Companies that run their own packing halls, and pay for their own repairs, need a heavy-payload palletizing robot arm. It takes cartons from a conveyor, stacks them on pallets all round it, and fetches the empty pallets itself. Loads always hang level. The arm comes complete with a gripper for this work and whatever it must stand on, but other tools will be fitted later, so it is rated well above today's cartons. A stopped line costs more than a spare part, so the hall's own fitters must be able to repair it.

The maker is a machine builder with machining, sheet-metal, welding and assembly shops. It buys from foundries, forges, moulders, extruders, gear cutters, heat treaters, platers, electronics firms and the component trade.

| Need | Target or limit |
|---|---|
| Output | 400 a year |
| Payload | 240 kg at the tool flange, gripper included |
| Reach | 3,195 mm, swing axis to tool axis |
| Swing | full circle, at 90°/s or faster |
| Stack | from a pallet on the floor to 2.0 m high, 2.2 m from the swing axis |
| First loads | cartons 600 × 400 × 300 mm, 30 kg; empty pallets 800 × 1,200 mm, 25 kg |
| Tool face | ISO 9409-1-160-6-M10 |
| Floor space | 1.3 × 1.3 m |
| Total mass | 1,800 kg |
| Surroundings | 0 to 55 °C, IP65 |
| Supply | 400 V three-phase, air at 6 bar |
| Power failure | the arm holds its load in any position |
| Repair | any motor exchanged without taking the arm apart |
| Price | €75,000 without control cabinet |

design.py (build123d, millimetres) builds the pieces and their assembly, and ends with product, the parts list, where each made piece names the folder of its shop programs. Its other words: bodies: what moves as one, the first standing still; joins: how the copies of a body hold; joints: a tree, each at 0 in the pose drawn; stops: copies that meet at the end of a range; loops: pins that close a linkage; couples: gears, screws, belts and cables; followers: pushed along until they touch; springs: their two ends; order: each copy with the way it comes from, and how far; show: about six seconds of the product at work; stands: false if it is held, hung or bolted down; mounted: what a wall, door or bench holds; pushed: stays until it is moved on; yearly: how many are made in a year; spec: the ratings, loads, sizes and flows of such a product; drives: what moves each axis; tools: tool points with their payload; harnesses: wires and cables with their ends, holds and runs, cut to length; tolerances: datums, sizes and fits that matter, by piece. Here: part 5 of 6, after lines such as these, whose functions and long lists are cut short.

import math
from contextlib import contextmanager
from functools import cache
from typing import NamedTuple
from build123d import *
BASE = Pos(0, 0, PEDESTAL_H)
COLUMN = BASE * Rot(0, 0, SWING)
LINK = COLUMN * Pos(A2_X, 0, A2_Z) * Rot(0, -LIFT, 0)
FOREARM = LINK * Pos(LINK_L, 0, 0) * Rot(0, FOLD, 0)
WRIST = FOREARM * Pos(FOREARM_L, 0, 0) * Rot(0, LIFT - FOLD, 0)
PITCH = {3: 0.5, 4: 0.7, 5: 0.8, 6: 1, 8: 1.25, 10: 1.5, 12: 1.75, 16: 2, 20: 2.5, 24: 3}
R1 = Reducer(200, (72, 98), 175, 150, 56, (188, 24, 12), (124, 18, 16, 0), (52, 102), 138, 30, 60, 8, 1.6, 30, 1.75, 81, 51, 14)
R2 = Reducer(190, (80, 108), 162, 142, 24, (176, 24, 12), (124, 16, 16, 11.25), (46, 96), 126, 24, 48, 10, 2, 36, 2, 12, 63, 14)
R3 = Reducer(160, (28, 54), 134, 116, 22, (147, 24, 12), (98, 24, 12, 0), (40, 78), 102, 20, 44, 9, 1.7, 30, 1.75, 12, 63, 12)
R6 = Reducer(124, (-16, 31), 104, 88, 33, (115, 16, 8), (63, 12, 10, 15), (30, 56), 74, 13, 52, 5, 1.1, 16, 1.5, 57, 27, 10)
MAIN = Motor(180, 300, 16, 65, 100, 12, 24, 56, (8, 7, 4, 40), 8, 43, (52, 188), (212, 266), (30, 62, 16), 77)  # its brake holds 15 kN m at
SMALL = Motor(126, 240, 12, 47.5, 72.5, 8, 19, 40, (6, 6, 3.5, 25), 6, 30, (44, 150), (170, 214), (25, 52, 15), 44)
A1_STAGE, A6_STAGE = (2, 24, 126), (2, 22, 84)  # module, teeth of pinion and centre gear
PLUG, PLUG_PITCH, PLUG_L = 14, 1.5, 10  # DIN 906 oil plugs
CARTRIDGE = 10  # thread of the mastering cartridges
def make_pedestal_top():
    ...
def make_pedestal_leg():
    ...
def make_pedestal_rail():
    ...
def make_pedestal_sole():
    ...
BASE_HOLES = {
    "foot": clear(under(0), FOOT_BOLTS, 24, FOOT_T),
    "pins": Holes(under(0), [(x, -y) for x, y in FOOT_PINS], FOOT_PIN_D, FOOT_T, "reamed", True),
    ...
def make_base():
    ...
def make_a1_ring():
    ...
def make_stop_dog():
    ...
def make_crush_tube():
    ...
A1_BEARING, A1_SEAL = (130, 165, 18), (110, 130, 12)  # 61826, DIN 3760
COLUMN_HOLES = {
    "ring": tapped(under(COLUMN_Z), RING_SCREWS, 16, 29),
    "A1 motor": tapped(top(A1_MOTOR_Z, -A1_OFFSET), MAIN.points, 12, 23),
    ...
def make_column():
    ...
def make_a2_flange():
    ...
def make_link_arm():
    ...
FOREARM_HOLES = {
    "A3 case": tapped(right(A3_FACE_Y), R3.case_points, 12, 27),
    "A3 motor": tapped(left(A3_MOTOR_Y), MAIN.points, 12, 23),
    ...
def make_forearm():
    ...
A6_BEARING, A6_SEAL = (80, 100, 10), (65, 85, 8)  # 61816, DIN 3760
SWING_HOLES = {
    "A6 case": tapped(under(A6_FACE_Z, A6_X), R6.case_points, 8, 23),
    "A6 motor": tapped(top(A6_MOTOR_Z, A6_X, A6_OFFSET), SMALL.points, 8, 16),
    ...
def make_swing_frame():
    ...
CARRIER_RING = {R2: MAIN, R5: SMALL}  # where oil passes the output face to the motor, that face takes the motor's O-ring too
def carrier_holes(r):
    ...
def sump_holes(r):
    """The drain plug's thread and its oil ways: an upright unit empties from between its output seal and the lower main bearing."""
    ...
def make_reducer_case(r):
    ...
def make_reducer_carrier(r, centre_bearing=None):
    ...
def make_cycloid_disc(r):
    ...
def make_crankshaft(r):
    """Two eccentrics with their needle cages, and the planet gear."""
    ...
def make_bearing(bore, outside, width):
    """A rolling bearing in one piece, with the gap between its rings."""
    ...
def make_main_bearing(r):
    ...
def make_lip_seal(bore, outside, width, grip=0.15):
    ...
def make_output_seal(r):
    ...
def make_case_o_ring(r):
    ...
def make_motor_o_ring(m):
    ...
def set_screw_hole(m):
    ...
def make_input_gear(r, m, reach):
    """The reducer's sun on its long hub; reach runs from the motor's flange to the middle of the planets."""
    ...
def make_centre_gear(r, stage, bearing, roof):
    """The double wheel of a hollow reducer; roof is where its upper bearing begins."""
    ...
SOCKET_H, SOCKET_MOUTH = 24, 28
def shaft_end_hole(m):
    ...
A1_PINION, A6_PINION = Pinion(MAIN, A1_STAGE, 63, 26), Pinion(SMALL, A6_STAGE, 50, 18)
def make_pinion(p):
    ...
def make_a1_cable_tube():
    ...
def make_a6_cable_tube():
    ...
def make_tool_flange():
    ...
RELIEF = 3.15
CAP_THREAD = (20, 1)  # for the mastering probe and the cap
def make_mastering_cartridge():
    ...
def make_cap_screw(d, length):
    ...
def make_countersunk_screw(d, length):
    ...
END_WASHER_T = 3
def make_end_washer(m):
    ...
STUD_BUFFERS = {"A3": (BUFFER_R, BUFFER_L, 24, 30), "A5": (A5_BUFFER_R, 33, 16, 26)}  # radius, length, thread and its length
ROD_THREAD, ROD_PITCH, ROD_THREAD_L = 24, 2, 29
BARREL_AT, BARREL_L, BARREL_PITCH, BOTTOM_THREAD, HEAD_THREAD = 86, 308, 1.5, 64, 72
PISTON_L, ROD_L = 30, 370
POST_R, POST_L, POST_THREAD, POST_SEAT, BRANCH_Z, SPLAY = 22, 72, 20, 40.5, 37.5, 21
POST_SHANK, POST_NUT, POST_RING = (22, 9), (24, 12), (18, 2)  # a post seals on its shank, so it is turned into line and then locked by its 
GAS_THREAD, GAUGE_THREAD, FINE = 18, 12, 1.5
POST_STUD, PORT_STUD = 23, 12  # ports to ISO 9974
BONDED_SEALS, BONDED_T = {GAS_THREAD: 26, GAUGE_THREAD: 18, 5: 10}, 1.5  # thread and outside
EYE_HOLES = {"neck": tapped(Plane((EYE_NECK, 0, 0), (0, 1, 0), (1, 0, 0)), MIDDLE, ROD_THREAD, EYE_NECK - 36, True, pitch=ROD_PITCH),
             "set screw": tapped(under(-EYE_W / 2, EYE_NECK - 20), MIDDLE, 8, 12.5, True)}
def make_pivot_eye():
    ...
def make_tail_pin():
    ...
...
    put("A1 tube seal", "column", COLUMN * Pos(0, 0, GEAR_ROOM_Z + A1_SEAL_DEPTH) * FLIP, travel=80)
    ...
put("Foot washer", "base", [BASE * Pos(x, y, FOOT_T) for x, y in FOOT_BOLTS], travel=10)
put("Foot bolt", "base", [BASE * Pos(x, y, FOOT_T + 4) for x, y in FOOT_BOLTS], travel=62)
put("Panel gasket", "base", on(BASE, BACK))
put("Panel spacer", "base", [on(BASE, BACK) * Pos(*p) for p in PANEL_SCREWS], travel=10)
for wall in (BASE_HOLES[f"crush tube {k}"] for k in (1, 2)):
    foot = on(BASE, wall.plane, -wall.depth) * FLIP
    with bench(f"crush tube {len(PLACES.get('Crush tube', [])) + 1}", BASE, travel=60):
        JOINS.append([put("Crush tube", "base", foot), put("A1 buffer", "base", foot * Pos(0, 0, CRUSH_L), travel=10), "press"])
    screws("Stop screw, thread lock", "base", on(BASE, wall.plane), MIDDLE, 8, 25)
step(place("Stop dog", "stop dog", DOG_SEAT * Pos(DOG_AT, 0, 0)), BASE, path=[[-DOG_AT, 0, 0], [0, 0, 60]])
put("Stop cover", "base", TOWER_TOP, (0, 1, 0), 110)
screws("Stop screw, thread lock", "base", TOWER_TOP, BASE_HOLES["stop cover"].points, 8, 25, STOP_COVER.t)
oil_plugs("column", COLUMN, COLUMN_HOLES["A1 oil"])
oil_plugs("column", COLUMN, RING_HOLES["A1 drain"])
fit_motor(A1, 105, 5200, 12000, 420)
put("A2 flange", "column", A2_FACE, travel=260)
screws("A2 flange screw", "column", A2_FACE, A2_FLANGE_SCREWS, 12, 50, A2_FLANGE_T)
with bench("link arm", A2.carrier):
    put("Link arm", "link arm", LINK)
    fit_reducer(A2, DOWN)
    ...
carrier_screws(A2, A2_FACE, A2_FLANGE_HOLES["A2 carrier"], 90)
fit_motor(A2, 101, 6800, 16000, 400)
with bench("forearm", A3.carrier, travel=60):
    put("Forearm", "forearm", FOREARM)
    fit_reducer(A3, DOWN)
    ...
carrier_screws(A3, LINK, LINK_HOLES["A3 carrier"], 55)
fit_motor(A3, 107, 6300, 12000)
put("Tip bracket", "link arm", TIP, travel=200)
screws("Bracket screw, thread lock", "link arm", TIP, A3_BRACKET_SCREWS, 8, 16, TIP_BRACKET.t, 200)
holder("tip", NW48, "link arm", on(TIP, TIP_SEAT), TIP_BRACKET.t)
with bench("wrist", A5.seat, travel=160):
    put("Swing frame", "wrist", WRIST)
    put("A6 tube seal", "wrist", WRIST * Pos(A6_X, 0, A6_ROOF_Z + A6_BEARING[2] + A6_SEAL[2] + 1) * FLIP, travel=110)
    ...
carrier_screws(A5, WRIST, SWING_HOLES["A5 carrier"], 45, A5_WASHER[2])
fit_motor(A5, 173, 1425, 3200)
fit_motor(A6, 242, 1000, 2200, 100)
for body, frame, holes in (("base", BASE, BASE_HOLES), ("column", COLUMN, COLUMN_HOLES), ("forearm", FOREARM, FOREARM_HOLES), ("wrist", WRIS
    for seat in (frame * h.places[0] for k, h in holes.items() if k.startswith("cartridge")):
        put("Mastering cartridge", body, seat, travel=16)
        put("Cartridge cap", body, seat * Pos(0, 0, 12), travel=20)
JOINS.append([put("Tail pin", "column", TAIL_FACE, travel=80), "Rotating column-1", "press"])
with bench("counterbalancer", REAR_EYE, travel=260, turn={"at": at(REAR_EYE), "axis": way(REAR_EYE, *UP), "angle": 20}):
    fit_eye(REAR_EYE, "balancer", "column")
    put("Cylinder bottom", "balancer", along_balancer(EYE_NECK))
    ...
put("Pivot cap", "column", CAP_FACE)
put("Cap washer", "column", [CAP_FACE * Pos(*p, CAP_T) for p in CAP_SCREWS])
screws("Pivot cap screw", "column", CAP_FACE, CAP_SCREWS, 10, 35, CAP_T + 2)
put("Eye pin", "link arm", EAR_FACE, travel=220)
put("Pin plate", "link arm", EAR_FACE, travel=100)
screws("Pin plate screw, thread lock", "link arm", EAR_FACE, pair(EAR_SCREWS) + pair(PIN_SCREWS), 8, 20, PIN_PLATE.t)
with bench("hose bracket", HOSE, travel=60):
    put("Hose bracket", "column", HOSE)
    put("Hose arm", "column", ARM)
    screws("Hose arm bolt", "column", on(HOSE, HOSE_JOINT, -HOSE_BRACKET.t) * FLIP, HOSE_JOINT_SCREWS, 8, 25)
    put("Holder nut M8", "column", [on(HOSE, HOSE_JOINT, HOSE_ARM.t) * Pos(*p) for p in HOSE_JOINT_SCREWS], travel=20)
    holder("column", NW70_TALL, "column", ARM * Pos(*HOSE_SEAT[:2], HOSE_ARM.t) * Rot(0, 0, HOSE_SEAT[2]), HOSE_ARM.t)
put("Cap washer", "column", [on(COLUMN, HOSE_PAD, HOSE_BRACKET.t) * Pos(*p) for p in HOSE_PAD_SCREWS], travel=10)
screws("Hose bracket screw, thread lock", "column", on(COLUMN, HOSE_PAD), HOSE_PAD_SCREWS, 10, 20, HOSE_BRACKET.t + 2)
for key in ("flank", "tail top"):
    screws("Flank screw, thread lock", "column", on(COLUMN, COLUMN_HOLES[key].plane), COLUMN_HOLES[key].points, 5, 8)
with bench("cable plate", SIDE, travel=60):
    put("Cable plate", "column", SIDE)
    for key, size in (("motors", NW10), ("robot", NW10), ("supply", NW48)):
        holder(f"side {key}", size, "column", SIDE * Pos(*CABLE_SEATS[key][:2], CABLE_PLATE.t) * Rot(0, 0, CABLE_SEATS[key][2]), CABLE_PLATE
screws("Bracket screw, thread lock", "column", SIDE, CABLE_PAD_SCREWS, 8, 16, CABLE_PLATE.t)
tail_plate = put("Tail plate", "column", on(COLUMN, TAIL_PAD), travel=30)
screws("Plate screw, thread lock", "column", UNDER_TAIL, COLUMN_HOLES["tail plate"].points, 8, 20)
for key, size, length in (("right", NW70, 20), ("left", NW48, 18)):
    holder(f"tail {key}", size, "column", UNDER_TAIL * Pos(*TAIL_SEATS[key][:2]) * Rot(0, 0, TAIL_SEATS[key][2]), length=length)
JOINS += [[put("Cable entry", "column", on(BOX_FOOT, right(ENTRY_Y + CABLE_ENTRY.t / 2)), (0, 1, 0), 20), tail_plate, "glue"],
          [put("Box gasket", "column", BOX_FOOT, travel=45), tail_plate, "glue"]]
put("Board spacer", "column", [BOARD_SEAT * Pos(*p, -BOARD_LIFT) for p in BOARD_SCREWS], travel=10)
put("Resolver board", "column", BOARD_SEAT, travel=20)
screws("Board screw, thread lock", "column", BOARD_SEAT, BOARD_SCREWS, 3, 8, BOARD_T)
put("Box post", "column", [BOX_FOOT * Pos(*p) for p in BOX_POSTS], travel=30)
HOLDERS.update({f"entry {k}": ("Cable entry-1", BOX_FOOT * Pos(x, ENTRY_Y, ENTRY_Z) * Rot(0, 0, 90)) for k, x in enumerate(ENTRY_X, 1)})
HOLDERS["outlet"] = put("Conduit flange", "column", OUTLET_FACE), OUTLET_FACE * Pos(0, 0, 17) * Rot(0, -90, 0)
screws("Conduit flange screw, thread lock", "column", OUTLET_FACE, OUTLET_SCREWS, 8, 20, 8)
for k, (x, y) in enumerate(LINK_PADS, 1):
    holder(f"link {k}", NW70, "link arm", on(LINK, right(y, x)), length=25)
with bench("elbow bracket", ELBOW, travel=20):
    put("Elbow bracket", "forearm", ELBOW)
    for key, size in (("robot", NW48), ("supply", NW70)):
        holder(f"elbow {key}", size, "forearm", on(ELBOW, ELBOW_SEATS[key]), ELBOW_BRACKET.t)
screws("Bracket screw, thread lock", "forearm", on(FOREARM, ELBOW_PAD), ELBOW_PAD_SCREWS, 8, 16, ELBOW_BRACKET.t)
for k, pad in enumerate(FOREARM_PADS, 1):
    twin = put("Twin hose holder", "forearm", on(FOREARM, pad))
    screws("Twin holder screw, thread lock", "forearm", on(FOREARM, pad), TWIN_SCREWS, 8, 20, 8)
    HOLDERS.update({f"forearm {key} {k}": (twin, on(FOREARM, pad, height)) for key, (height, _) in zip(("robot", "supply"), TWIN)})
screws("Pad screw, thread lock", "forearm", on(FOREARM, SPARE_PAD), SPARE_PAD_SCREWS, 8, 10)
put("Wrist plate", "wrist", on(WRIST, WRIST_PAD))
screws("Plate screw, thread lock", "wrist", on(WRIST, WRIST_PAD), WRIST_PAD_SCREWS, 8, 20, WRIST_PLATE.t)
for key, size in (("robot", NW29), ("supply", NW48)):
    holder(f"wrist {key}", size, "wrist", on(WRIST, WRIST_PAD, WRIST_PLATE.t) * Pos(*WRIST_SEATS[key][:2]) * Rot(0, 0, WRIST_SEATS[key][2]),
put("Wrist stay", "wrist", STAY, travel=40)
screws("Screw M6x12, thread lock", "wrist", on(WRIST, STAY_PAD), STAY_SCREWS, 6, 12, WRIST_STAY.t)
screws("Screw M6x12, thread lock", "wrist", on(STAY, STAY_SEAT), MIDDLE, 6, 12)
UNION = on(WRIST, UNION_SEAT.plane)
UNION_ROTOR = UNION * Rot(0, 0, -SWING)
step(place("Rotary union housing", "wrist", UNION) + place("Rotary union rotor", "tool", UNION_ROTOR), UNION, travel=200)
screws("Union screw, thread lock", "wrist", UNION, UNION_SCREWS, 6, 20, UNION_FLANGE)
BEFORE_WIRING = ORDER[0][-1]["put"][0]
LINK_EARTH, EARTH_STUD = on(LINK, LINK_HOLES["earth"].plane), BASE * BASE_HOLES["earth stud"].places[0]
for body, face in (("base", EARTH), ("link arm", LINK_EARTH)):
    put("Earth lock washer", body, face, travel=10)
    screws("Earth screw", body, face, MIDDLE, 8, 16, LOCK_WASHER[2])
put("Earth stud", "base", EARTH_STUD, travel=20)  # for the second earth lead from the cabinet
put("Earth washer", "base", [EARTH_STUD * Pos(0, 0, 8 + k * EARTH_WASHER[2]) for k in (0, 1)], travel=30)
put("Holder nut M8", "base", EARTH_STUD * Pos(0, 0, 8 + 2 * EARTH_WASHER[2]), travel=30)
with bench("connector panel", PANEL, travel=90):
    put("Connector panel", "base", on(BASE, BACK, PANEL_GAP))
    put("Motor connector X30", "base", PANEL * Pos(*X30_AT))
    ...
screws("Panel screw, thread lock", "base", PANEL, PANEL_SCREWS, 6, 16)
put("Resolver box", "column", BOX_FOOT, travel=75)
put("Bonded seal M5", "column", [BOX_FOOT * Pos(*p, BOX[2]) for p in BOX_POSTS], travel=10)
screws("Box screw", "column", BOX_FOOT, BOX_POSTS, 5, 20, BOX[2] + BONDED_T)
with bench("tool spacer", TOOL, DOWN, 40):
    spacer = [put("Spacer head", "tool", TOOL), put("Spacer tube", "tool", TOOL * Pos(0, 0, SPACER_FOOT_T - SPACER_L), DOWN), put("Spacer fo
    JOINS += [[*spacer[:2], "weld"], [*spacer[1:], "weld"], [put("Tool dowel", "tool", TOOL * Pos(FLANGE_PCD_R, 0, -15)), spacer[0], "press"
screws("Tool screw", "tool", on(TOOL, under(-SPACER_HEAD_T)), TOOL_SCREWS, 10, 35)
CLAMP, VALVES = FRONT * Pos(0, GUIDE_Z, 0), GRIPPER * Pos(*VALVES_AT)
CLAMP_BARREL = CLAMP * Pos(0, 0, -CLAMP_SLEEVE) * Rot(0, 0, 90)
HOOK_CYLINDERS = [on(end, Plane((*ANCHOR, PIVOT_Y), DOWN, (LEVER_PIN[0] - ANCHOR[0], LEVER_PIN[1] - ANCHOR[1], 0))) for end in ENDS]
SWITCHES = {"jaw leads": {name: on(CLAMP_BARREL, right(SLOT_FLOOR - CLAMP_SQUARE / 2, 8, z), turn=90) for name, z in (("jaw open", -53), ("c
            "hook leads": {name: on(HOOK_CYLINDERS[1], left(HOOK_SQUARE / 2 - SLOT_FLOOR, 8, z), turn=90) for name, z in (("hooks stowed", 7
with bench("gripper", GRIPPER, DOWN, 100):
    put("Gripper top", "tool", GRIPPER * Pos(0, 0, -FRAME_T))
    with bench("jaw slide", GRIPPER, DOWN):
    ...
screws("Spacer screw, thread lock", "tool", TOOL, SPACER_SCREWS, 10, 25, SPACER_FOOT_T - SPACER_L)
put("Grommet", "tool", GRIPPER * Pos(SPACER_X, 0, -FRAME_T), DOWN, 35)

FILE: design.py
# ================================================================ wiring
# Rails, all from the cabinet, whose two-channel stop circuit takes the torque off and drops the brakes:
#   motors     five servo amplifiers on a 600 V link -> X30 -> U, V, W, PE of each motor; A1 to A3 take 22 A at rated torque
#              and 16 A r.m.s. in a working cycle, A5 and A6 8 A and 6 A; the amplifiers limit the current and protect the wires,
#              which are loose single PTFE cores for 600 V. They pass A1 in two bundles, A1 with A2 and the arm's three, so that a 4 mm2 core
#              may carry 24 and 21 A; each bundle makes under 10 W/m and stays below 80 C at 55 C. Both rise 0.65 m along the axis and take
#              285 degrees a metre, where the cores bear 1100 and the data cable 330
#   earth      X30 -> the earth screws in base and link arm, and through each motor's flange to column, forearm and wrist; a second lead
#              goes from the cabinet to the stud on the base
#   brakes     24 V, 1 A each, from the cabinet's brake outputs -> X30 -> pins 4 and 5 of each motor's power plug
#   resolvers  24 V 0.4 A and RS-422 -> X31 -> resolver board J6; J1 to J5 excite and read each resolver and its motor's PT1000
#   screens    each data cable has twisted pairs under a screen, whose drain goes through the board's spacers to the column
#   gripper    24 V 0.5 A and field bus -> two M12 connectors -> rotary union in A6 -> valve terminal;
#              air at 6 bar -> bulkhead -> rotary union -> valve terminal -> three cylinders
#   switches   24 V from the valve terminal -> its four inputs: jaw open, carton held, hooks stowed, pallet held; these and its pressure switch
#              (set to 5 bar, behind the check valve) go over the bus, and the controller moves the arm only while they agree with the program
AXES = (A1, A2, A3, A5, A6)
DATA_CABLE = {"kind": "5x2x0.14 screened twisted-pair robot cable, FEP, 600 V", "d": 5.4}
DATA_CORES = (("+24V", "white"), ("TX+", "green"), ("RX+", "grey"), ("SCREEN", "black"), ("GND", "brown"), ("TX-", "yellow"), ("RX-", "pink"))
RESOLVER_CORES = (("EXC+", "white"), ("SIN_{}+", "green"), ("COS_{}+", "grey"), ("TEMP_{}", "blue"), ("SCREEN", "black"), ("EXC-", "brown"), ("SIN_{}-", "yellow"), ("COS_{}-", "pink"), ("GND", "red"))
LARGE, MEDIUM, SLIM = "conduit 60", "conduit 40", "conduit 25"  # 79, 53 and 34 over the ribs
POWER_PINS = {"U": 1, "V": 2, "PE": 3, "BR+": 4, "BR-": 5, "W": 6}


def led(frame, *points):
    return [at(frame, *p) for p in points]


def clamps(*keys):
    return {k: {"by": HOLDERS[k][0], "at": at(HOLDERS[k][1]), "along": way(HOLDERS[k][1], 1)} for k in keys}


def fork(frame, point, along):
    return {"at": at(frame, *point), "along": way(frame, *along)}


def end_on(copy, by, frame, point, out, **more):
    return {"on": copy, "by": by, "at": at(frame, *point), "out": way(frame, *out), **more}


def covered(cover, *via):
    return {"via": list(via), "cover": cover}


ROBOT_HARNESS = {
    "name": "Robot",
    "after": BEFORE_WIRING,
    "ends": {
        "X30": end_on("Motor connector X30-1", "heavy-duty 32", PANEL, (*X30_AT, -CONNECTOR_PANEL.t - HOOD_L - GLAND_L), DOWN, drawn="X30 rear hood-1", amps=40, fitted_in_place=True),
        "earth": end_on("Earth screw-1", "ring M8", EARTH, (0, 0, 0), (1, 0, 0), row=way(EARTH, *UP)),
        "link earth": end_on("Earth screw-2", "ring M8", LINK_EARTH, (0, 0, 0), (1, -1, 0), row=way(LINK_EARTH, *UP)),
        "X31": end_on("Data connector X31-1", "mould", PANEL, (*X31_AT, -BULKHEAD_BACK), DOWN),
        **{f"J{k}": {"board": "Resolver board-1", "ref": f"J{k}", "keyed": "by its place in the cable entry", "fitted_in_place": True} for k in range(1, 7)},
        **{f"{a.name} {use}": end_on(copy, by, socket, (SOCKET_MOUTH, 0, SOCKET_H), (1, 0, 0))
           for a in AXES for use, by, copy, socket in zip(("power", "resolver"), ("M23 6", "M23 12"), SOCKETS[a.name], a.sockets)}},
    "holds": {
        **clamps("base motors", "side motors", "base robot", "side robot", "outlet", "arch", "tip", "elbow robot", "forearm robot 1", "forearm robot 2", "wrist robot", *[f"entry {k}" for k in range(1, 7)]),
        "A2 fork": fork(COLUMN, (130, 339, 561), (1, 0, 0)),
        "A2 join": fork(COLUMN, (-240, 328, 552), (1, 0, 0)),
        "board fork": fork(COLUMN, (-401, 268, 457), (0, -1, -0.2)),
        "arm fork": fork(COLUMN, (-340, 135, 585), (0, -1, -0.1)),
        "A1 fork": fork(COLUMN, (-312, 135, 556), (0, -1, -0.2)),
        "A3 fork": fork(FOREARM, (205, 105, 32), (-0.5, 1, -0.2)),
        "wrist fork": fork(WRIST, (238, -48, -12), (-0.5, 0.8, 0.6)),
        "A5 fork": fork(WRIST, (185, 200, 60), (0, 1, 0.3))},
    "runs": [
        covered("tape", "X30", 222, "base motors"), covered("tape", "X30", 222, "base robot"), ["X31", 290, "base robot"], ["earth", 175, "base motors"],
        covered("braid", "base motors", 1380, *led(BASE, (-70, 50, 70), (-46, -8, 100), (-38, -6, 190), (-38, -6, 420)),
                *led(COLUMN, (-36, -8, 660), (-40, 50, 738), (-25, 150, 748), (-5, 245, 690), (-30, 262, 590), (-110, 232, 558)), "side motors"),
        covered("braid", "base robot", 1230, *led(BASE, (-36, 80, 72), (-30, 26, 105), (-27, 22, 190), (-27, 22, 420)),
                *led(COLUMN, (-36, 22, 650), (-48, 75, 722), (-48, 160, 730), (-45, 232, 685), (-100, 235, 612)), "side robot"),
        covered("sleeve", "side motors", 235, *led(COLUMN, (-262, 228, 557), (-305, 275, 555)), "A2 join", 385, *led(COLUMN, (-60, 335, 560)), "A2 fork"),
        covered("sleeve", "A2 fork", 160, "A2 power"), ["A2 fork", 115, "A2 resolver"],
        covered("sleeve", "side motors", 180, *led(COLUMN, (-270, 212, 558), (-305, 180, 560)), "A1 fork"),
        covered("sleeve", "A1 fork", 200, *led(COLUMN, (-305, 75, 520), (-275, 35, 515)), "A1 power"), ["A1 fork", 225, *led(COLUMN, (-300, 20, 550), (-272, -20, 570)), "A1 resolver"],
        covered("sleeve", "side robot", 205, *led(COLUMN, (-270, 216, 603), (-328, 185, 595)), "arm fork", 310, *led(COLUMN, (-340, -50, 528)), "outlet"),
        covered("sleeve", "arm fork", 350, *led(COLUMN, (-352, 230, 588), (-380, 310, 560), (-398, 328, 495)), "board fork"),
        *[["board fork", length, f"entry {k}"] for k, length in enumerate((113, 111, 113), 3)],
        ["A1 fork", 360, *led(COLUMN, (-322, 215, 560), (-342, 275, 510), (-356, 245, 425)), "entry 1"],
        ["A2 join", 335, *led(COLUMN, (-320, 328, 535), (-368, 295, 460), (-374, 235, 428)), "entry 2"],
        ["side robot", 465, *led(COLUMN, (-290, 240, 600), (-385, 300, 570), (-425, 305, 505), (-430, 240, 470)), "entry 6"],
        *[[f"entry {k}", 40, f"J{k}"] for k in range(1, 7)],
        covered(MEDIUM, "outlet", 1110, *led(COLUMN, (-290, -250, 505), (-150, -272, 488), (0, -272, 484), (213, -270, 440), (330, -270, 480), (372, -268, 580), (395, -265, 680)), "arch",
                1228, *led(LINK, (600, -295, 0), (1100, -250, 0), (1220, -255, 0)), "tip",
                590, *led(LINK, (1345, -390, -15), (1330, -465, -80), (1283, -480, -160), (1242, -410, -232)), "elbow robot"),
        ["tip", 225, *led(LINK, (1278, -290, 18), (1288, -272, 54), (1322, -250, 66), (1340, -212, 56)), "link earth"],
        covered("sleeve", "elbow robot", 395, *led(FOREARM, (252, -200, 70), (235, -130, 50), (228, 40, 44)), "A3 fork"),
        covered("sleeve", "A3 fork", 140, "A3 power"), ["A3 fork", 180, "A3 resolver"],
        covered("conduit 20", "elbow robot", 370, *led(FOREARM, (262, -212, 80), (305, -192, 74), (430, -189, 35)), "forearm robot 1"),
        covered(SLIM, "forearm robot 1", 459, "forearm robot 2", 500, *led(WRIST, (20, -218, 80), (75, -245, -35), (170, -205, -70)), "wrist robot"),
        covered("sleeve", "wrist robot", 95, "wrist fork", 310, *led(WRIST, (175, 25, 28), (160, 120, 30)), "A5 fork", 130, "A5 power"), ["A5 fork", 125, "A5 resolver"],
        covered("sleeve", "wrist fork", 140, "A6 power"), ["wrist fork", 135, "A6 resolver"]],
    "wires": [[f"{a.name} {pin}" if pin != "PE" else pin, f"X30.{6 * k + n}", f"{a.name} power.{n}",
               "0.5 mm2 PTFE flex 600 V " + ("red" if "+" in pin else "blue") if "BR" in pin
               else f"{4 if a.motor == MAIN else 1.5} mm2 PTFE flex 600 V {'green-yellow' if pin == 'PE' else 'black'}",
               1 if "BR" in pin else 0 if pin == "PE" else 16 if a.motor == MAIN else 6] for k, a in enumerate(AXES) for pin, n in POWER_PINS.items()]
             + [["PE", f"X30.{pin}", f"{lug}.1", "4 mm2 PTFE flex 600 V green-yellow", 0] for pin, lug in ((31, "earth"), (32, "link earth"))],
    "cables": [{**DATA_CABLE, "from": "X31", "to": "J6", "cores": [[net, str(n), str(n), colour, 0.4 if net in ("+24V", "GND") else 0.03] for n, (net, colour) in enumerate(DATA_CORES, 1)]},
               *[{**DATA_CABLE, "from": f"J{k}", "to": f"{a.name} resolver",
                  "cores": [[net.format(a.name), str(n), str(n), colour, 0.04] for n, (net, colour) in enumerate(RESOLVER_CORES, 1)]} for k, a in enumerate(AXES, 1)]],
}

TOOL_LINES = {"air": ("fitting", {}), "bus": ("M12 4", {"keyed": "D-coded"}), "power": ("M12 4", {"keyed": "A-coded"})}
VALVE_PORTS = (VALVE_INLET, VALVE_BUS, VALVE_POWER)
TOOL_CABLES = [{"kind": "PU hose 10x7", "d": 10, "from": "air in", "to": "air"},
               {"kind": "green 4x0.34 screened robot cable", "d": 6.5, "from": "bus in", "to": "bus",
                "cores": [[net, str(n), str(n), colour, 0.02] for n, (net, colour) in enumerate((("TD+", "yellow"), ("RD+", "white"), ("TD-", "orange"), ("RD-", "blue")), 1)]},
               {"kind": "grey 4x0.75 robot cable", "d": 7, "from": "power in", "to": "power",
                "cores": [[net, str(n), str(n), colour, 0.5] for n, (net, colour) in enumerate((("+24V tool", "brown"), ("+24V valves", "white"), ("0V tool", "blue"), ("0V valves", "black")), 1)]}]

# The conduit's end turns in its holder in the base, so A1 does not twist it; hose and cables lie loose in it and share the twist over 1.4 m
TOOL_HARNESS = {
    "name": "Tool supply",
    "after": BEFORE_WIRING,
    "ends": {"air in": end_on("Air bulkhead-1", "fitting", PANEL, (*AIR_AT, -BULKHEAD_BACK), DOWN),
             "bus in": end_on("Bus connector-1", "mould", PANEL, (*BUS_AT, -BULKHEAD_BACK), DOWN),
             "power in": end_on("Power connector-1", "mould", PANEL, (*TOOL_POWER_AT, -BULKHEAD_BACK), DOWN),
             **{line: end_on("Rotary union housing-1", by, UNION, (*p, UNION_FLANGE + 12), UP, **more) for (line, (by, more)), p in zip(TOOL_LINES.items(), UNION_PORTS)}},
    "holds": {**clamps("base supply", "side supply", "tail left", "tail right", "column", "link 1", "link 2", "elbow supply", "forearm supply 1", "forearm supply 2", "wrist supply"),
              "union fork": fork(WRIST, (370, -20, 55), (-1, 0.2, 0))},
    "runs": [["air in", 278, "base supply"], ["bus in", 288, "base supply"], ["power in", 290, "base supply"],
             covered(MEDIUM, "base supply", 1200, *led(BASE, (22, 45, 98), (16, 0, 190), (16, 0, 420)), *led(COLUMN, (22, 10, 680), (0, 70, 780), (-85, 160, 800), (-190, 225, 765)), "side supply",
                     402, *led(COLUMN, (-420, 245, 595), (-515, 195, 540)), "tail left", 196, "tail right"),
             covered(LARGE, "tail right", 690, *led(COLUMN, (-520, -240, 505), (-440, -345, 496), (-287, -372, 492)), "column",
                     685, *led(COLUMN, (144, -375, 500), (290, -412, 550), (385, -450, 670)), "link 1", 881, "link 2",
                     912, *led(LINK, (1185, -446, 0), (1280, -520, -42), (1292, -588, -145), (1232, -597, -243), (1179, -510, -321)), "elbow supply"),
             ["elbow supply", 270, *led(FOREARM, (385, -250, 78), (460, -245, 35)), "forearm supply 1"],
             covered(MEDIUM, "forearm supply 1", 458, "forearm supply 2", 610, *led(WRIST, (25, -291, 100), (85, -290, -20), (180, -260, -75), (270, -190, -55)), "wrist supply"),
             covered("sleeve", "wrist supply", 785, *led(WRIST, (378, -62, -45), (445, -20, -75), (500, -30, -165), (590, -60, -150), (600, -80, -60), (510, -55, 35)), "union fork"),
             *[["union fork", length, line] for line, length in zip(TOOL_LINES, (170, 125, 135))]],
    "cables": TOOL_CABLES,
}

GRIPPER_HARNESS = {
    "name": "Gripper supply",
    "ends": {**{f"{line} in": end_on("Rotary union rotor-1", "fitting" if line == "air" else "lead", UNION_ROTOR, (*p, -UNION_ROTOR_L), DOWN) for line, p in zip(TOOL_LINES, UNION_PORTS)},
             **{line: end_on("Valve terminal-1", by, VALVES, (*p, VALVE_H), UP, **more, **({"exit": way(VALVES, 0, 1)} if more else {}))
                for (line, (by, more)), p in zip(TOOL_LINES.items(), VALVE_PORTS)}},
    "holds": {**clamps("gripper"), "spacer fork": fork(GRIPPER, (SPACER_X, 0, 50), DOWN)},
    "runs": [*[[f"{line} in", 110, "spacer fork"] for line in TOOL_LINES],
             covered("sleeve", "spacer fork", 380, *led(GRIPPER, (123, 10, -5), (135, 80, -60), (125, 140, -25), (70, 142, 20)), "gripper"),
             ["gripper", 245, *led(GRIPPER, (-50, 130, 40), (-56, 80, 115)), "air"],
             ["gripper", 235, *led(GRIPPER, (-50, 130, 45), (-40, 60, 90)), "bus"],
             ["gripper", 195, *led(GRIPPER, (-45, 125, 40), (-30, 80, 80)), "power"]],
    "cables": TOOL_CABLES,
}


def air_tube(name, valve, side, copy, frame, port, length, *points):
    return {"name": name, "ends": {"valve": end_on("Valve terminal-1", "fitting", VALVES, (VALVE_X[valve], side * VALVE_PORT_Y, VALVE_H), UP), "port": end_on(copy, "fitting", frame, port, (0, 1, 0))},
            "runs": [["valve", length, *led(GRIPPER, *points), "port"]], "cables": [{"kind": "white PU hose 8x6", "d": 8, "from": "valve", "to": "port"}]}


CLAMP_PORTS = [(0, CLAMP_SQUARE / 2 + PORT_H, z) for z in (-19, 19 - CLAMP_BODY)]
HOOK_PORTS = [(0, HOOK_SQUARE / 2 + PORT_H, z) for z in (HOOK_TAIL + 16, HOOK_TAIL + HOOK_BODY - 16)]
AIR_TUBES = [
    air_tube("Jaw close", 4, -1, "Clamp cylinder-1", CLAMP_BARREL, CLAMP_PORTS[0], 550, (-70, -55, 120), (30, -125, 90), (125, -138, 10), (165, -132, -70), (171, -105, -120)),
    air_tube("Jaw open", 4, 1, "Clamp cylinder-1", CLAMP_BARREL, CLAMP_PORTS[1], 550, (-95, -20, 150), (-75, -125, 110), (-55, -150, 0), (-28, -118, -112)),
    air_tube("Outer hooks down", 1, -1, "Hook cylinder-1", HOOK_CYLINDERS[0], HOOK_PORTS[0], 550, (-155, -65, 115), (-135, -230, 60), (-140, -320, 0), (-165, -325, -80)),
    air_tube("Outer hooks up", 1, 1, "Hook cylinder-1", HOOK_CYLINDERS[0], HOOK_PORTS[1], 1170,
             (-130, -20, 130), (-40, -225, 80), (55, -385, 20), (75, -460, -100), (0, -470, -130), (-40, -450, -45), (-15, -385, 25), (-10, -315, 10), (0, -303, -45)),
    air_tube("Inner hooks down", 0, -1, "Hook cylinder-2", HOOK_CYLINDERS[1], HOOK_PORTS[0], 760, (-200, 20, 140), (-120, 150, 95), (50, 255, 55), (118, 292, -10), (150, 298, -85)),
    air_tube("Inner hooks up", 0, 1, "Hook cylinder-2", HOOK_CYLINDERS[1], HOOK_PORTS[1], 515, (-190, 70, 110), (-130, 220, 50), (-20, 298, 15)),
]


def switch_leads(clip, first, routes, together):
    """The leads of a cylinder's two switches run to a clip, and on together to their inputs. A route is a length and points."""
    breakout = fork(VALVES, (sum(INPUT_X[first:first + 2]) / 2, INPUT_Y + 80, INPUT_Z), (0, -1, 0))
    ends, runs, cables = {}, [[clip, together[0], *led(GRIPPER, *together[1:]), "breakout"]], []
    for k, ((name, seat), (length, *points)) in enumerate(zip(SWITCHES[clip].items(), routes), first):
        plug = f"input {k + 1}"
        ends[name] = end_on(f"Cylinder switch-{k + 1}", "lead", seat, (0, 0, SWITCH_H), UP)
        ends[plug] = end_on("Valve terminal-1", "M8 4", VALVES, (INPUT_X[k], INPUT_Y, INPUT_Z), (0, 1, 0), keyed="by a numbered sleeve")
        runs += [[name, length, *led(GRIPPER, *points), clip], ["breakout", 53, plug]]
        cables.append({"kind": "grey 3x0.14 PUR robot cable", "d": 2.8, "from": name, "to": plug,
                       "cores": [[net, pin, pin, colour, 0.02] for net, pin, colour in (("+24V tool", "1", "brown"), ("0V tool", "3", "blue"), (name, "4", "black"))]})
    return {"name": clip.capitalize(), "ends": ends, "holds": {**clamps(clip), "breakout": breakout}, "runs": runs, "cables": cables}


SWITCH_LEADS = [
    switch_leads("jaw leads", 0, ([215, (125, 70, -105), (65, 80, -30)], [175, (78, 68, -100), (50, 78, -32)]), [285, (-70, 100, -22), (-130, 180, -12), (-170, 195, 15)]),
    switch_leads("hook leads", 2, ([230, (160, 288, -105), (100, 284, -50), (83, 282, 0)], [205, (42, 290, -65), (76, 286, -8)]), [280, (55, 210, 8), (-60, 205, 14), (-125, 192, 28)]),
]

# ================================================================ pieces
ORANGE, BLACK, WHITE, BLUE = "#f26a1b paint", "#1b1b1d paint", "#ececea paint", "#153a9e paint"
IRON, CAST_ALU, ALU = "ductile iron", "aluminium A356", "aluminium 6061-T6"
S235, S355, C45, CRMO, GEAR_STEEL, FREE_STEEL = "mild steel S235", "structural steel S355", "steel C45", "alloy steel 42CrMo4", "case-hardening steel 16MnCr5", "free-cutting steel 11SMnPb30"
MADE = {
    "Pedestal top": (S235, WHITE),
    "Pedestal leg": (S235, WHITE),
    "Pedestal rail": (S235, WHITE),
    "Pedestal sole": (S235, WHITE),
    "Base": (IRON, BLACK),
    "A1 ring": (IRON, ORANGE),
    "Rotating column": (IRON, ORANGE),
    "A2 flange": (IRON, ORANGE),
    "Link arm": (IRON, ORANGE),
    "Forearm": (CAST_ALU, ORANGE),
    "Swing frame": (CAST_ALU, ORANGE),
    "Tool flange": (CRMO, "blackened steel"),
    "A1 cable tube": (C45, "steel"),
    "A6 cable tube": (C45, "steel"),
    "A1 pinion": (GEAR_STEEL, "steel"),
    "A6 pinion": (GEAR_STEEL, "steel"),
    "Stop dog": (CRMO, "blackened steel"),
    "Stop cover": (S235, BLACK),
    "Connector panel": (S235, BLACK),
    "Panel gasket": ("foam", "black rubber"),
    "Cable bridge": (S235, BLACK),
    "Mastering cartridge": (FREE_STEEL, "zinc steel"),
    "Pivot eye": (C45, BLACK),
    "Tail pin": (CRMO, "steel"),
    "Eye pin": (CRMO, "steel"),
    "Eye spacer": (S235, "blackened steel"),
    "Pivot cap": (C45, BLACK),
    "Pin plate": (S235, BLACK),
    "Cylinder bottom": (C45, BLACK),
    "Lock ring": (S355, BLACK),
    "Cylinder barrel": (S355, BLACK),
    "Cylinder head": (C45, BLACK),
    "Accumulator post": (C45, BLACK),
    "Piston": (C45, "steel"),
    "Piston rod": (CRMO, "chrome"),
    "Hose bracket": (S355, BLACK),
    "Hose arm": (S355, BLACK),
    "Cable plate": (S235, BLACK),
    "Tail plate": (S235, BLACK),
    "Arch bracket": (S355, BLACK),
    "Tip bracket": (S355, BLACK),
    "Elbow bracket": (S355, BLACK),
    "Wrist plate": (S235, BLACK),
    "Wrist stay": (S355, BLACK),
    "Resolver box": (CAST_ALU, BLACK),
    "Box gasket": ("foam", "black rubber"),
    "Cable entry": ("rubber NBR", "black rubber"),
    "Resolver board": ("FR4", "green plastic"),
    "Spacer head": (S235, WHITE),
    "Spacer tube": (S235, WHITE),
    "Spacer foot": (S235, WHITE),
    "Gripper top": (ALU, WHITE),
    "Gripper end": (ALU, WHITE),
    "Gripper back": (ALU, WHITE),
    "Gripper front": (ALU, WHITE),
    "Jaw plate": (ALU, BLUE),
    "Jaw blade": (ALU, "dark grey paint"),
    "Jaw pad": ("rubber NBR", "black rubber"),
    "Rod coupling": (FREE_STEEL, "zinc steel"),
    "Valve guard": (S235, BLUE),
    "Guide rod": ("hardened shaft steel", "chrome"),
    "Hook shaft": (S235, "zinc steel"),
    "Hook lever": (S235, "zinc steel"),
    "Inner hook": (S235, "zinc steel"),
    "Plain hook": (S235, "zinc steel"),
    "Outer hook": (S235, "zinc steel"),
    "Hook hub": (S235, "zinc steel"),
    "Pivot stud": (FREE_STEEL, "zinc steel"),
    "Lever stud": (S355, "zinc steel"),
    "Crank stud": (S355, "zinc steel"),
    "Crank hook": (S235, "zinc steel"),
    "Jaw carrier": (S355, BLUE),
    "Crush tube": (S235, "blackened steel"),
}


def stud(d, z0, z1, pitch=0, male=True):
    return [{"male": male, "d": d, "pitch": pitch or PITCH[d], "from": [0, 0, z0], "to": [0, 0, z1]}]


def nut(d, z0, z1, pitch=0):
    return stud(d, z0, z1, pitch, False)


def threads_of(*patterns):
    return [{"male": False, "d": h.d, "pitch": h.pitch, "from": at(p), "to": at(p, z=-h.depth)} for h in patterns for p in h.places]


def bought(name, finish, material, grams, threads=(), **more):
    return {"bought": name, "finish": finish, "material": material, "grams": grams, **({"threads": threads} if threads else {}), **more}


def seal(name, grams):
    return bought(name, "black rubber", "rubber FKM", grams)


PIECES = {name: {"folder": name.lower().replace(" ", "_"), "material": material, "finish": finish} for name, (material, finish) in MADE.items()}
for name, threads in {
    "Mastering cartridge": stud(CARTRIDGE, 0, -12) + stud(CAP_THREAD[0], 11, 28, CAP_THREAD[1]),
    "Base": threads_of(BASE_HOLES["cartridge A1"]),
    "Rotating column": threads_of(COLUMN_HOLES["cartridge A2"]),
    "Forearm": threads_of(FOREARM_HOLES["cartridge A3"], FOREARM_HOLES["cartridge A5"]),
    "Swing frame": threads_of(SWING_HOLES["cartridge A6"]),
    "Pivot eye": threads_of(*EYE_HOLES.values()),
    "Cylinder bottom": stud(ROD_THREAD, 0, -ROD_THREAD_L, ROD_PITCH) + stud(BOTTOM_THREAD, 0, BOTTOM_FLANGE + BOTTOM_L, BARREL_PITCH),
    "Lock ring": nut(BOTTOM_THREAD, 0, LOCK_RING_T, BARREL_PITCH),
    "Cylinder barrel": nut(BOTTOM_THREAD, 0, 20, BARREL_PITCH) + stud(HEAD_THREAD, BARREL_L - HEAD_GRIP, BARREL_L, BARREL_PITCH),
    "Cylinder head": nut(HEAD_THREAD, 0, HEAD_GRIP - 5, BARREL_PITCH) + threads_of(*HEAD_HOLES.values()),
    "Accumulator post": stud(POST_THREAD, -POST_SHANK[1], -POST_STUD, FINE) + stud(POST_NUT[0], 0.5, POST_NECK, FINE) + threads_of(*POST_HOLES.values()),
    "Piston": nut(ROD_THREAD, 0, PISTON_L - RELIEF, ROD_PITCH),
    "Piston rod": stud(ROD_THREAD, 0, -ROD_THREAD_L, ROD_PITCH) + stud(ROD_THREAD, ROD_L, ROD_L + ROD_THREAD_L, ROD_PITCH),
    "Pivot stud": stud(STUD_THREAD, 0, -FRAME_T),
    "Hook lever": threads_of(HOOK_LEVER.patterns[-1]),
    "Gripper end": threads_of(GRIPPER_END.patterns[-1]),
}.items():
    PIECES[name]["threads"] = threads

# grams of case, carrier, main bearing, crankshaft, disc, and centre or input gear
for a, grams in ((A1, (24000, 36000, 5000, 1600, 8900, 9000)), (A2, (19900, 33900, 2900, 2400, 8300, 600)), (A3, (12500, 19300, 1600, 1400, 4000, 450)),
                 (A5, (6300, 6700, 460, 420, 1200, 330)), (A6, (9400, 7200, 510, 250, 1450, 2900))):
    unit = f"cycloidal reducer {2 * a.reducer.flange_r} mm{', hollow' if a.centre else ''}, {a.ratio:.0f}:1 at the motor, with angular-contact main bearings"
    for part, g in zip(("reducer case", "reducer carrier", "main bearing", "crankshaft", "cycloid disc"), grams):
        PIECES[f"{a.name} {part}"] = bought(unit, ORANGE if part.startswith("reducer") else "steel", "hardened steel", g)
    PIECES[f"{a.name} reducer carrier"]["threads"] = threads_of(*carrier_holes(a.reducer))
    PIECES[f"{a.name} output seal"], PIECES[f"{a.name} case O-ring"] = seal(unit, a.reducer.carrier_r // 2), seal(unit, 10)
    if a.reducer in CARRIER_RING:
        PIECES[f"{a.name} carrier O-ring"] = seal(unit, 3)
    if a.centre:
        bearing, lip = a.centre[0], A1_SEAL if a == A1 else A6_SEAL
        PIECES[f"{a.name} centre gear"] = bought(unit, "steel", "hardened steel", grams[5])
        PIECES[f"{a.name} carrier bearing"] = bought(unit, "steel", "bearing steel 100Cr6", 930 if a == A1 else 150)
        PIECES[f"{a.name} centre bearing"] = {**PIECES[f"{a.name} carrier bearing"], "bought": "ball bearing 618{:02d}, {} x {} x {}".format(bearing[0] // 5, *bearing)}
        PIECES[f"{a.name} tube seal"] = seal("radial lip seal {} x {} x {} FKM".format(*lip), lip[0] // 2)
        PIECES[f"{a.name} pinion washer"] = bought(f"shaft end washer {a.motor.shaft_d + 7} x {END_WASHER_T}", "steel", "steel", 14)
    else:
        PIECES[f"{a.name} input gear"] = bought(f"hardened input gear, module {a.reducer.module}, {a.reducer.sun} teeth", "steel", "hardened steel", grams[5], threads_of(set_screw_hole(a.motor)))
PIECES["A1 reducer carrier"]["threads"] += threads_of(sump_holes(R1)[0])
PIECES["A6 reducer case"]["threads"] = threads_of(sump_holes(R6)[0])

# grams of housing, stator, rotor, brake, bearing, resolver and socket
for size, m, unit, grams in (("Main", MAIN, "AC servomotor 400 V 6 kW, 32 N m, peak 75 N m, 4500 rpm, with resolver and 24 V holding brake 60 N m", (8700, 12000, 7000, 4200, 200, 200, 60)),
                             ("Wrist", SMALL, "AC servomotor 400 V 2.8 kW, 12 N m, peak 28 N m, 4500 rpm, with resolver and 24 V holding brake 14 N m", (4300, 3600, 2900, 900, 130, 200, 60))):
    for part, finish, material, g in zip(("housing", "stator", "rotor", "brake", "bearing", "resolver", "socket"), (BLACK, "copper", "steel", "zinc steel", "steel", "steel", "nickel"),
                                         ("aluminium", "steel", "steel", "steel", "steel", "steel", "zinc"), grams):
        PIECES[f"{size} motor {part}"] = bought(unit, finish, material, g)
    PIECES[f"{size} motor rotor"]["threads"] = threads_of(shaft_end_hole(m))
    PIECES[f"{size} motor O-ring"] = seal(f"O-ring {2 * m.pilot_r + 7:.0f} x 2.4 FKM", 3)
    PIECES[f"{size} motor key"] = bought("parallel key DIN 6885 A {0} x {1} x {3}".format(*m.key), "steel", C45, 17 if m == MAIN else 7)

PAINTED_OVER = ("Ring screw", "A3 case screw", "A3 carrier screw", "A5 case screw", "A6 case screw", "Buffer screw")
PIECES.update({name: {"bought": f"ISO4762 M{d}x{length}", "finish": ORANGE if name in PAINTED_OVER else "zinc steel"} for name, (d, length) in SCREWS.items()})
PIVOT_UNIT, FLANGE_UNIT = "sealed spherical roller bearing BS2-2210-2RS, greased for life, 50 x 90 x 28", "oval flange bearing unit ISO 3228, bore 25, for M10"
CLAMP_UNIT, HOOK_UNIT = "pneumatic cylinder ISO 15552, bore 50, stroke 125, 6 bar", "pneumatic cylinder ISO 15552, bore 40, stroke 160, 6 bar, adjustable end cushions, with swivel eye and ISO 8139 rod eye"
UNION_UNIT = "rotary union with slip ring, 56 mm, one air passage of 8 mm, four ways of 2 A and one screened 100 Mbit/s channel, IP65"
PIECES.update({
    "Input gear set screw, thread lock": {"bought": "ISO4026 M6x8"},
    "Oil plug": bought("screw plug DIN 906 M14 x 1.5, precoated with sealant", ORANGE, "steel", 9, stud(PLUG, 0, -PLUG_L, PLUG_PITCH)),
    "A1 ring O-ring": seal("O-ring 435 x 3 FKM", 18),
    "Foot dowel": {"bought": "ISO2338 20x40"},
    "Foot diamond pin": bought("diamond locating pin 20 x 40", "steel", "hardened steel", 75),
    "Foot washer": {"bought": "ISO7089 M24"},
    "Foot bolt": {"bought": "ISO4017 M24x60", "finish": "zinc steel"},
    "Panel spacer": bought("spacer ring 6.4 x 12 x 2", "zinc steel", "steel", 1.3),
    "Earth washer": {"bought": "ISO7089 M8"},
    "Earth lock washer": bought("serrated safety washer 8.4 x 13 x 0.8", "zinc steel", "spring steel", 0.5),
    "Earth stud": bought("earthing stud M8 with a toothed hexagon collar", "nickel", "brass", 24, stud(8, 0, -14) + stud(8, 8, 28)),
    **{f"Holder nut M{d}": {"bought": f"ISO7040 M{d}", "finish": "zinc steel"} for d in (6, 8)},
    "Jaw screw, thread lock": {"bought": "ISO10642 M8x25", "finish": "zinc steel"},
    "Motor connector X30": bought("heavy-duty modular bulkhead connector, size 24 B, 830 V, 12 pins of 40 A, 18 of 16 A and two earth terminals", "grey paint", "aluminium", 400),
    "X30 rear hood": bought("sealed rear hood, size 24 B, IP65, with a potted M32 gland", "grey paint", "aluminium", 300, threads_of(HOOD_HOLES)),
    "Data connector X31": bought("M17 rear-mounted receptacle, 8 pins, screened, overmoulded rear, IP67", "nickel", "brass", 60, stud(20, 0, BULKHEAD_FRONT, FINE)),
    "Air bulkhead": bought("push-in bulkhead union for 10 mm hose", "nickel", "brass", 55, stud(20, 0, BULKHEAD_FRONT, FINE)),
    **{name: bought(f"M12 rear-mounted receptacle, 4 pins, {code}-coded, overmoulded rear, IP67", "nickel", "brass", 35, stud(16, 0, BULKHEAD_FRONT, FINE))
       for name, code in (("Bus connector", "D"), ("Power connector", "A"))},
    **{f"Bulkhead nut M{d}": bought(f"lock nut M{d} x 1.5", "nickel", "brass", 8, nut(d, 0, 5, FINE)) for d in (16, 20)},
    "A1 buffer": bought("polyurethane plug buffer 30 x 3 for a 24 bore", "black rubber", "rubber", 5),
    "A2 buffer": bought("polyurethane stop buffer 50 x 56 on a steel core with a 32 spigot, M16", "black rubber", "steel", 450, nut(16, 0, 25)),
    **{f"{axis} buffer": bought(f"polyurethane stop buffer {2 * r} x {length} on a steel core, M{d} stud with locking patch", "black rubber", "steel", grams, stud(d, 0, -stud_l))
       for (axis, (r, length, d, stud_l)), grams in zip(STUD_BUFFERS.items(), (580, 220))},
    "A5 carrier washer": bought("hardened washer 10.5 x 18 x 2.5, 300 HV", "blackened steel", "hardened steel", 3.3),
    "Cartridge cap": bought("screw cap M20 x 1", "white plastic", "LDPE", 3, nut(CAP_THREAD[0], 0, 16, CAP_THREAD[1])),
    "Pivot bearing outer ring": bought(PIVOT_UNIT, "steel", "bearing steel 100Cr6", 310),
    "Pivot bearing inner ring": bought(PIVOT_UNIT, "steel", "bearing steel 100Cr6", 390),
    "Pivot circlip": bought("circlip DIN 472, 90 x 3", "blackened steel", "spring steel", 36, flexible=True),
    "Cap washer": {"bought": "ISO7089 M10"},
    "Bellows": bought("rod bellows 30 / 60 x 110, 50 to 310 long, with two band clamps", "black rubber", "rubber NBR", 150, flexible=True),
    "Rod seal": seal("step seal ISO 7425-2, 30 x 40.7 x 4.2, PTFE-bronze on an FKM ring, 400 bar", 4),
    "Rod lip seal": seal("rod U-ring 30 x 38 x 5.8, 400 bar", 3),
    "Rod wiper": seal("rod wiper ISO 6195 A, 30 x 38 x 5 / 8", 3),
    "Piston seal": seal("piston seal ISO 7425-1, 60 x 49 x 4.2, PTFE-bronze on an FKM ring, 400 bar", 7),
    "Rod guide band": bought("PTFE-bronze guide strip 9.5 x 1.5, cut for a 30 rod", "#6b4a2b plastic", "PTFE", 4, flexible=True),
    "Piston guide band": bought("PTFE-bronze guide strip 9.5 x 1.5, cut for a 60 bore", "#6b4a2b plastic", "PTFE", 7, flexible=True),
    "Post O-ring": seal("O-ring 18 x 2 FKM, 90 Shore", 0.4),
    "Post nut": bought("thin nut ISO 8675 M24 x 1.5", "blackened steel", "steel", 60, nut(POST_NUT[0], 0, POST_NUT[1], FINE)),
    "Balancer set screw, thread lock": {"bought": "ISO4026 M8x10"},
    "Breather": bought("breather filter M5, 10 micron, with splash cap", "yellow plastic", "brass", 20, stud(5, 0, -5)),
    "Burst disc": bought("reverse-buckling burst disc plug M12 x 1.5, 330 bar +-5%, for pulsing service", "blackened steel", "steel", 80, stud(GAUGE_THREAD, 0, -PORT_STUD, FINE)),
    "Barrel O-ring": seal("O-ring 63 x 2.4 FKM, 90 Shore", 2),
    "Piston O-ring": seal("O-ring 20.5 x 2.4 FKM, 90 Shore", 1),
    **{f"Bonded seal M{d}": bought(f"bonded sealing washer M{d}, steel with FKM lip", "zinc steel", "steel", g) for d, g in zip(BONDED_SEALS, (2.6, 1.3, 0.5))},
    "Accumulator": bought("nitrogen diaphragm accumulator 1.0 l, 350 bar", BLACK, "steel", 3600, stud(GAS_THREAD, 0, -PORT_STUD, FINE)),
    "Pressure gauge": bought("pressure gauge 63 mm, 400 bar", "#e4e4e0 paint", "stainless steel 304", 210, stud(GAUGE_THREAD, 0, -PORT_STUD, FINE)),
    "Port plug": bought("collar screw plug DIN 908 M12 x 1.5, 400 bar", "blackened steel", "steel", 14, stud(GAUGE_THREAD, 0, -PORT_STUD, FINE)),
    "Test coupling": bought("hydraulic test coupling M12 x 1.5, 630 bar", "blackened steel", "steel", 50, stud(GAUGE_THREAD, 0, -PORT_STUD, FINE) + stud(16, 12, 28)),
    "Valve cap": bought("screw cap M16 x 2", "yellow plastic", "LDPE", 4, nut(16, 0, 14)),
    "Bleed cap": bought("metal screw cap M16 x 2", "zinc steel", "steel", 28, nut(16, 0, 14)),
    **{f"Hose holder {k}": bought(f"split system holder for corrugated conduit {k}", "black plastic", "PA6", g) for k, g in (("NW70", 210), ("NW70 tall", 300), ("NW48", 90), ("NW29", 60), ("NW14", 30), ("NW10", 25))},
    "Hose holder NW48 swivel": bought("split system holder with a swivel sleeve, in which the end of a corrugated conduit NW48 turns freely", "black plastic", "PA6", 110),
    "Twin hose holder": bought("split twin holder for conduit NW29 and NW48", "black plastic", "PA6", 145),
    "Conduit flange": bought("flange fitting for corrugated conduit NW48", "black plastic", "PA6", 60),
    "Board spacer": bought("spacer bolt M3 x 20", "nickel", "brass", 4, stud(3, 0, -5) + nut(3, BOARD_LIFT, BOARD_LIFT - 10)),
    "Box post": bought("spacer bolt M5 x 70", "zinc steel", "steel", 30, stud(5, 0, -5) + nut(5, BOX_POST_L, BOX_POST_L - 10)),
    "Tool dowel": {"bought": "ISO2338 10x24"},
    "Clamp cylinder": bought(CLAMP_UNIT, "aluminium", "aluminium", 1400, threads_of(CLAMP_CYLINDER_HOLES)),
    "Clamp piston": bought(CLAMP_UNIT, "chrome", "steel", 680, stud(CLAMP_THREAD[0], CLAMP_WH + JAW_STROKE, CLAMP_WH + JAW_STROKE + CLAMP_THREAD[2], CLAMP_THREAD[1])),
    "Cylinder sleeve": bought("spacer sleeve 8.4 x 16 x 60", "aluminium", "aluminium", 24),
    "Rotary union housing": bought(UNION_UNIT, "aluminium", "aluminium", 480),
    "Rotary union rotor": bought(UNION_UNIT, "aluminium", "aluminium", 750),
    "Grommet": bought("rubber edge grommet for a 96 hole in 24 of plate", "black rubber", "rubber NBR", 35),
    "Hook cylinder": bought(HOOK_UNIT, "aluminium", "aluminium", 1150),
    "Hook piston": bought(HOOK_UNIT, "chrome", "steel", 620),
    "Linear bush": bought("tandem linear ball bush with square flange, 30 x 52 x 182, for moments to 290 N m", "steel", "steel", 1700),
    "Guide screw, thread lock": {"bought": "ISO10642 M12x30", "finish": "zinc steel"},
    "Hook link": bought("tie rod M12 with a left and a right-hand rod end ISO 12240-4 K 12 and lock nuts, 390 to 410 long", "zinc steel", "steel", 520),
    "Cylinder switch": bought("magnetic cylinder switch for a 4 mm slot, 24 V PNP, with clamp screw, lead and M8 plug", "black plastic", "PA6", 10),
    "Cable clip": bought("P-clip 4.8 mm for M6", "black plastic", "PA6", 1),
    "Flange bearing": bought(FLANGE_UNIT, BLACK, "cast iron", 450),
    "Flange bearing insert": bought(FLANGE_UNIT, "steel", "bearing steel 100Cr6", 190, threads_of(*INSERT_HOLES.values())),
    "Bearing set screw": {"bought": "ISO4026 M5x5"},
    "Locking assembly": bought("keyless locking assembly (shaft clamp) 25 x 50", "steel", "steel", 260),
    "Stud clip": {"bought": "DIN6799 9"},
    "Valve terminal": bought("valve terminal, five 5/2 double-solenoid valves (two spare, plugged), regulator with gauge, check valve, exhaust throttles, pressure switch, four M8 inputs, field bus, 24 V 10 W",
                             "dark grey plastic", "aluminium", 1950),
})


def copies(name, piece=None):
    piece = piece or make_cap_screw(*SCREWS[name])
    return [frame * piece for frame in PLACES[name]]


if __name__ == "__main__":
    assembly = Compound(children=[
        *copies("Pedestal top", make_pedestal_top()),  # Pedestal top
        *copies("Pedestal leg", make_pedestal_leg()),  # Pedestal leg
        *copies("Pedestal rail", make_pedestal_rail()),  # Pedestal rail
        *copies("Pedestal sole", make_pedestal_sole()),  # Pedestal sole
        *copies("Base", make_base()),  # Base
        *copies("A1 ring", make_a1_ring()),  # A1 ring
        *copies("Rotating column", make_column()),  # Rotating column
        *copies("A2 flange", make_a2_flange()),  # A2 flange
        *copies("Link arm", make_link_arm()),  # Link arm
        *copies("Forearm", make_forearm()),  # Forearm
        *copies("Swing frame", make_swing_frame()),  # Swing frame
        *copies("Tool flange", make_tool_flange()),  # Tool flange
        *copies("A1 cable tube", make_a1_cable_tube()),  # A1 cable tube
        *copies("A6 cable tube", make_a6_cable_tube()),  # A6 cable tube
        *copies("A1 pinion", make_pinion(A1_PINION)),  # A1 pinion
        *copies("A6 pinion", make_pinion(A6_PINION)),  # A6 pinion
        *copies("Stop dog", make_stop_dog()),  # Stop dog
        *copies("Stop cover", make_stop_cover()),  # Stop cover
        *copies("Connector panel", make_connector_panel()),  # Connector panel
        *copies("Panel gasket", make_panel_gasket()),  # Panel gasket
        *copies("Cable bridge", make_cable_bridge()),  # Cable bridge
        *copies("Mastering cartridge", make_mastering_cartridge()),  # Mastering cartridge
        *copies("Pivot eye", make_pivot_eye()),  # Pivot eye
        *copies("Tail pin", make_tail_pin()),  # Tail pin
        *copies("Eye pin", make_eye_pin()),  # Eye pin
        *copies("Eye spacer", make_eye_spacer()),  # Eye spacer
        *copies("Pivot cap", make_pivot_cap()),  # Pivot cap
        *copies("Pin plate", make_pin_plate()),  # Pin plate
        *copies("Cylinder bottom", make_cylinder_bottom()),  # Cylinder bottom
        *copies("Lock ring", make_lock_ring()),  # Lock ring
        *copies("Cylinder barrel", make_cylinder_barrel()),  # Cylinder barrel
        *copies("Cylinder head", make_cylinder_head()),  # Cylinder head
        *copies("Accumulator post", make_accumulator_post()),  # Accumulator post
        *copies("Piston", make_piston()),  # Piston
        *copies("Piston rod", make_piston_rod()),  # Piston rod
        *copies("Hose bracket", make_hose_bracket()),  # Hose bracket
        *copies("Hose arm", make_hose_arm()),  # Hose arm
        *copies("Cable plate", make_cable_plate()),  # Cable plate
        *copies("Tail plate", make_tail_plate()),  # Tail plate
        *copies("Arch bracket", make_arch_bracket()),  # Arch bracket
        *copies("Tip bracket", make_tip_bracket()),  # Tip bracket
        *copies("Elbow bracket", make_elbow_bracket()),  # Elbow bracket
        *copies("Wrist plate", make_wrist_plate()),  # Wrist plate
        *copies("Wrist stay", make_wrist_stay()),  # Wrist stay
        *copies("Resolver box", make_resolver_box()),  # Resolver box
        *copies("Box gasket", make_box_gasket()),  # Box gasket
        *copies("Cable entry", make_cable_entry()),  # Cable entry
        *copies("Resolver board", make_resolver_board()),  # Resolver board
        *copies("Spacer head", make_spacer_head()),  # Spacer head
        *copies("Spacer tube", make_spacer_tube()),  # Spacer tube
        *copies("Spacer foot", make_spacer_foot()),  # Spacer foot
        *copies("Gripper top", make_gripper_top()),  # Gripper top
        *copies("Gripper end", make_gripper_end()),  # Gripper end
        *copies("Gripper back", make_gripper_back()),  # Gripper back
        *copies("Gripper front", make_gripper_front()),  # Gripper front
        *copies("Jaw plate", make_jaw_plate()),  # Jaw plate
        *copies("Jaw blade", make_jaw_blade()),  # Jaw blade
        *copies("Jaw pad", make_jaw_pad()),  # Jaw pad
        *copies("Rod coupling", make_rod_coupling()),  # Rod coupling
        *copies("Valve guard", make_valve_guard()),  # Valve guard
        *copies("Guide rod", make_guide_rod()),  # Guide rod
        *copies("Hook shaft", make_hook_shaft()),  # Hook shaft
        *copies("Hook lever", make_hook_lever()),  # Hook lever
        *copies("Inner hook", make_inner_hook()),  # Inner hook
        *copies("Plain hook", make_plain_hook()),  # Plain hook
        *copies("Outer hook", make_outer_hook()),  # Outer hook
        *copies("Hook hub", make_hook_hub()),  # Hook hub
        *copies("Pivot stud", make_pivot_stud()),  # Pivot stud
        *copies("Lever stud", make_lever_stud()),  # Lever stud
        *copies("Crank stud", make_crank_stud()),  # Crank stud
        *copies("Crank hook", make_crank_hook()),  # Crank hook
        *copies("Jaw carrier", make_jaw_carrier()),  # Jaw carrier
        *copies("Guide screw, thread lock", make_countersunk_screw(GUIDE_SCREW, 30)),  # Guide screw, thread lock
        *copies("Hook link", make_hook_link()),  # Hook link
        *copies("Cylinder switch", make_cylinder_switch()),  # Cylinder switch
        *copies("Cable clip", make_cable_clip()),  # Cable clip
        *copies("Crush tube", make_crush_tube()),  # Crush tube
        *copies("A1 reducer case", make_reducer_case(R1)),  # A1 reducer case
        *copies("A1 reducer carrier", make_reducer_carrier(R1, A1_BEARING)),  # A1 reducer carrier
        *copies("A1 main bearing", make_main_bearing(R1)),  # A1 main bearing
        *copies("A1 output seal", make_output_seal(R1)),  # A1 output seal
        *copies("A1 case O-ring", make_case_o_ring(R1)),  # A1 case O-ring
        *copies("A1 crankshaft", make_crankshaft(R1)),  # A1 crankshaft
        *copies("A1 cycloid disc", make_cycloid_disc(R1)),  # A1 cycloid disc
        *copies("A1 centre gear", make_centre_gear(R1, A1_STAGE, *A1.centre)),  # A1 centre gear
        *copies("A1 carrier bearing", make_bearing(*A1_BEARING)),  # A1 carrier bearing
        *copies("A1 centre bearing", make_bearing(*A1_BEARING)),  # A1 centre bearing
        *copies("A1 tube seal", make_lip_seal(*A1_SEAL)),  # A1 tube seal
        *copies("A1 pinion washer", make_end_washer(A1.motor)),  # A1 pinion washer

        *copies("A2 reducer case", make_reducer_case(R2)),  # A2 reducer case
        *copies("A2 reducer carrier", make_reducer_carrier(R2)),  # A2 reducer carrier
        *copies("A2 main bearing", make_main_bearing(R2)),  # A2 main bearing
        *copies("A2 output seal", make_output_seal(R2)),  # A2 output seal
        *copies("A2 case O-ring", make_case_o_ring(R2)),  # A2 case O-ring
        *copies("A2 crankshaft", make_crankshaft(R2)),  # A2 crankshaft
        *copies("A2 cycloid disc", make_cycloid_disc(R2)),  # A2 cycloid disc
        *copies("A2 carrier O-ring", make_motor_o_ring(A2.motor)),  # A2 carrier O-ring
        *copies("A2 input gear", make_input_gear(R2, A2.motor, A2.reach)),  # A2 input gear
        *copies("A3 reducer case", make_reducer_case(R3)),  # A3 reducer case
        *copies("A3 reducer carrier", make_reducer_carrier(R3)),  # A3 reducer carrier
        *copies("A3 main bearing", make_main_bearing(R3)),  # A3 main bearing
        *copies("A3 output seal", make_output_seal(R3)),  # A3 output seal
        *copies("A3 case O-ring", make_case_o_ring(R3)),  # A3 case O-ring
        *copies("A3 crankshaft", make_crankshaft(R3)),  # A3 crankshaft
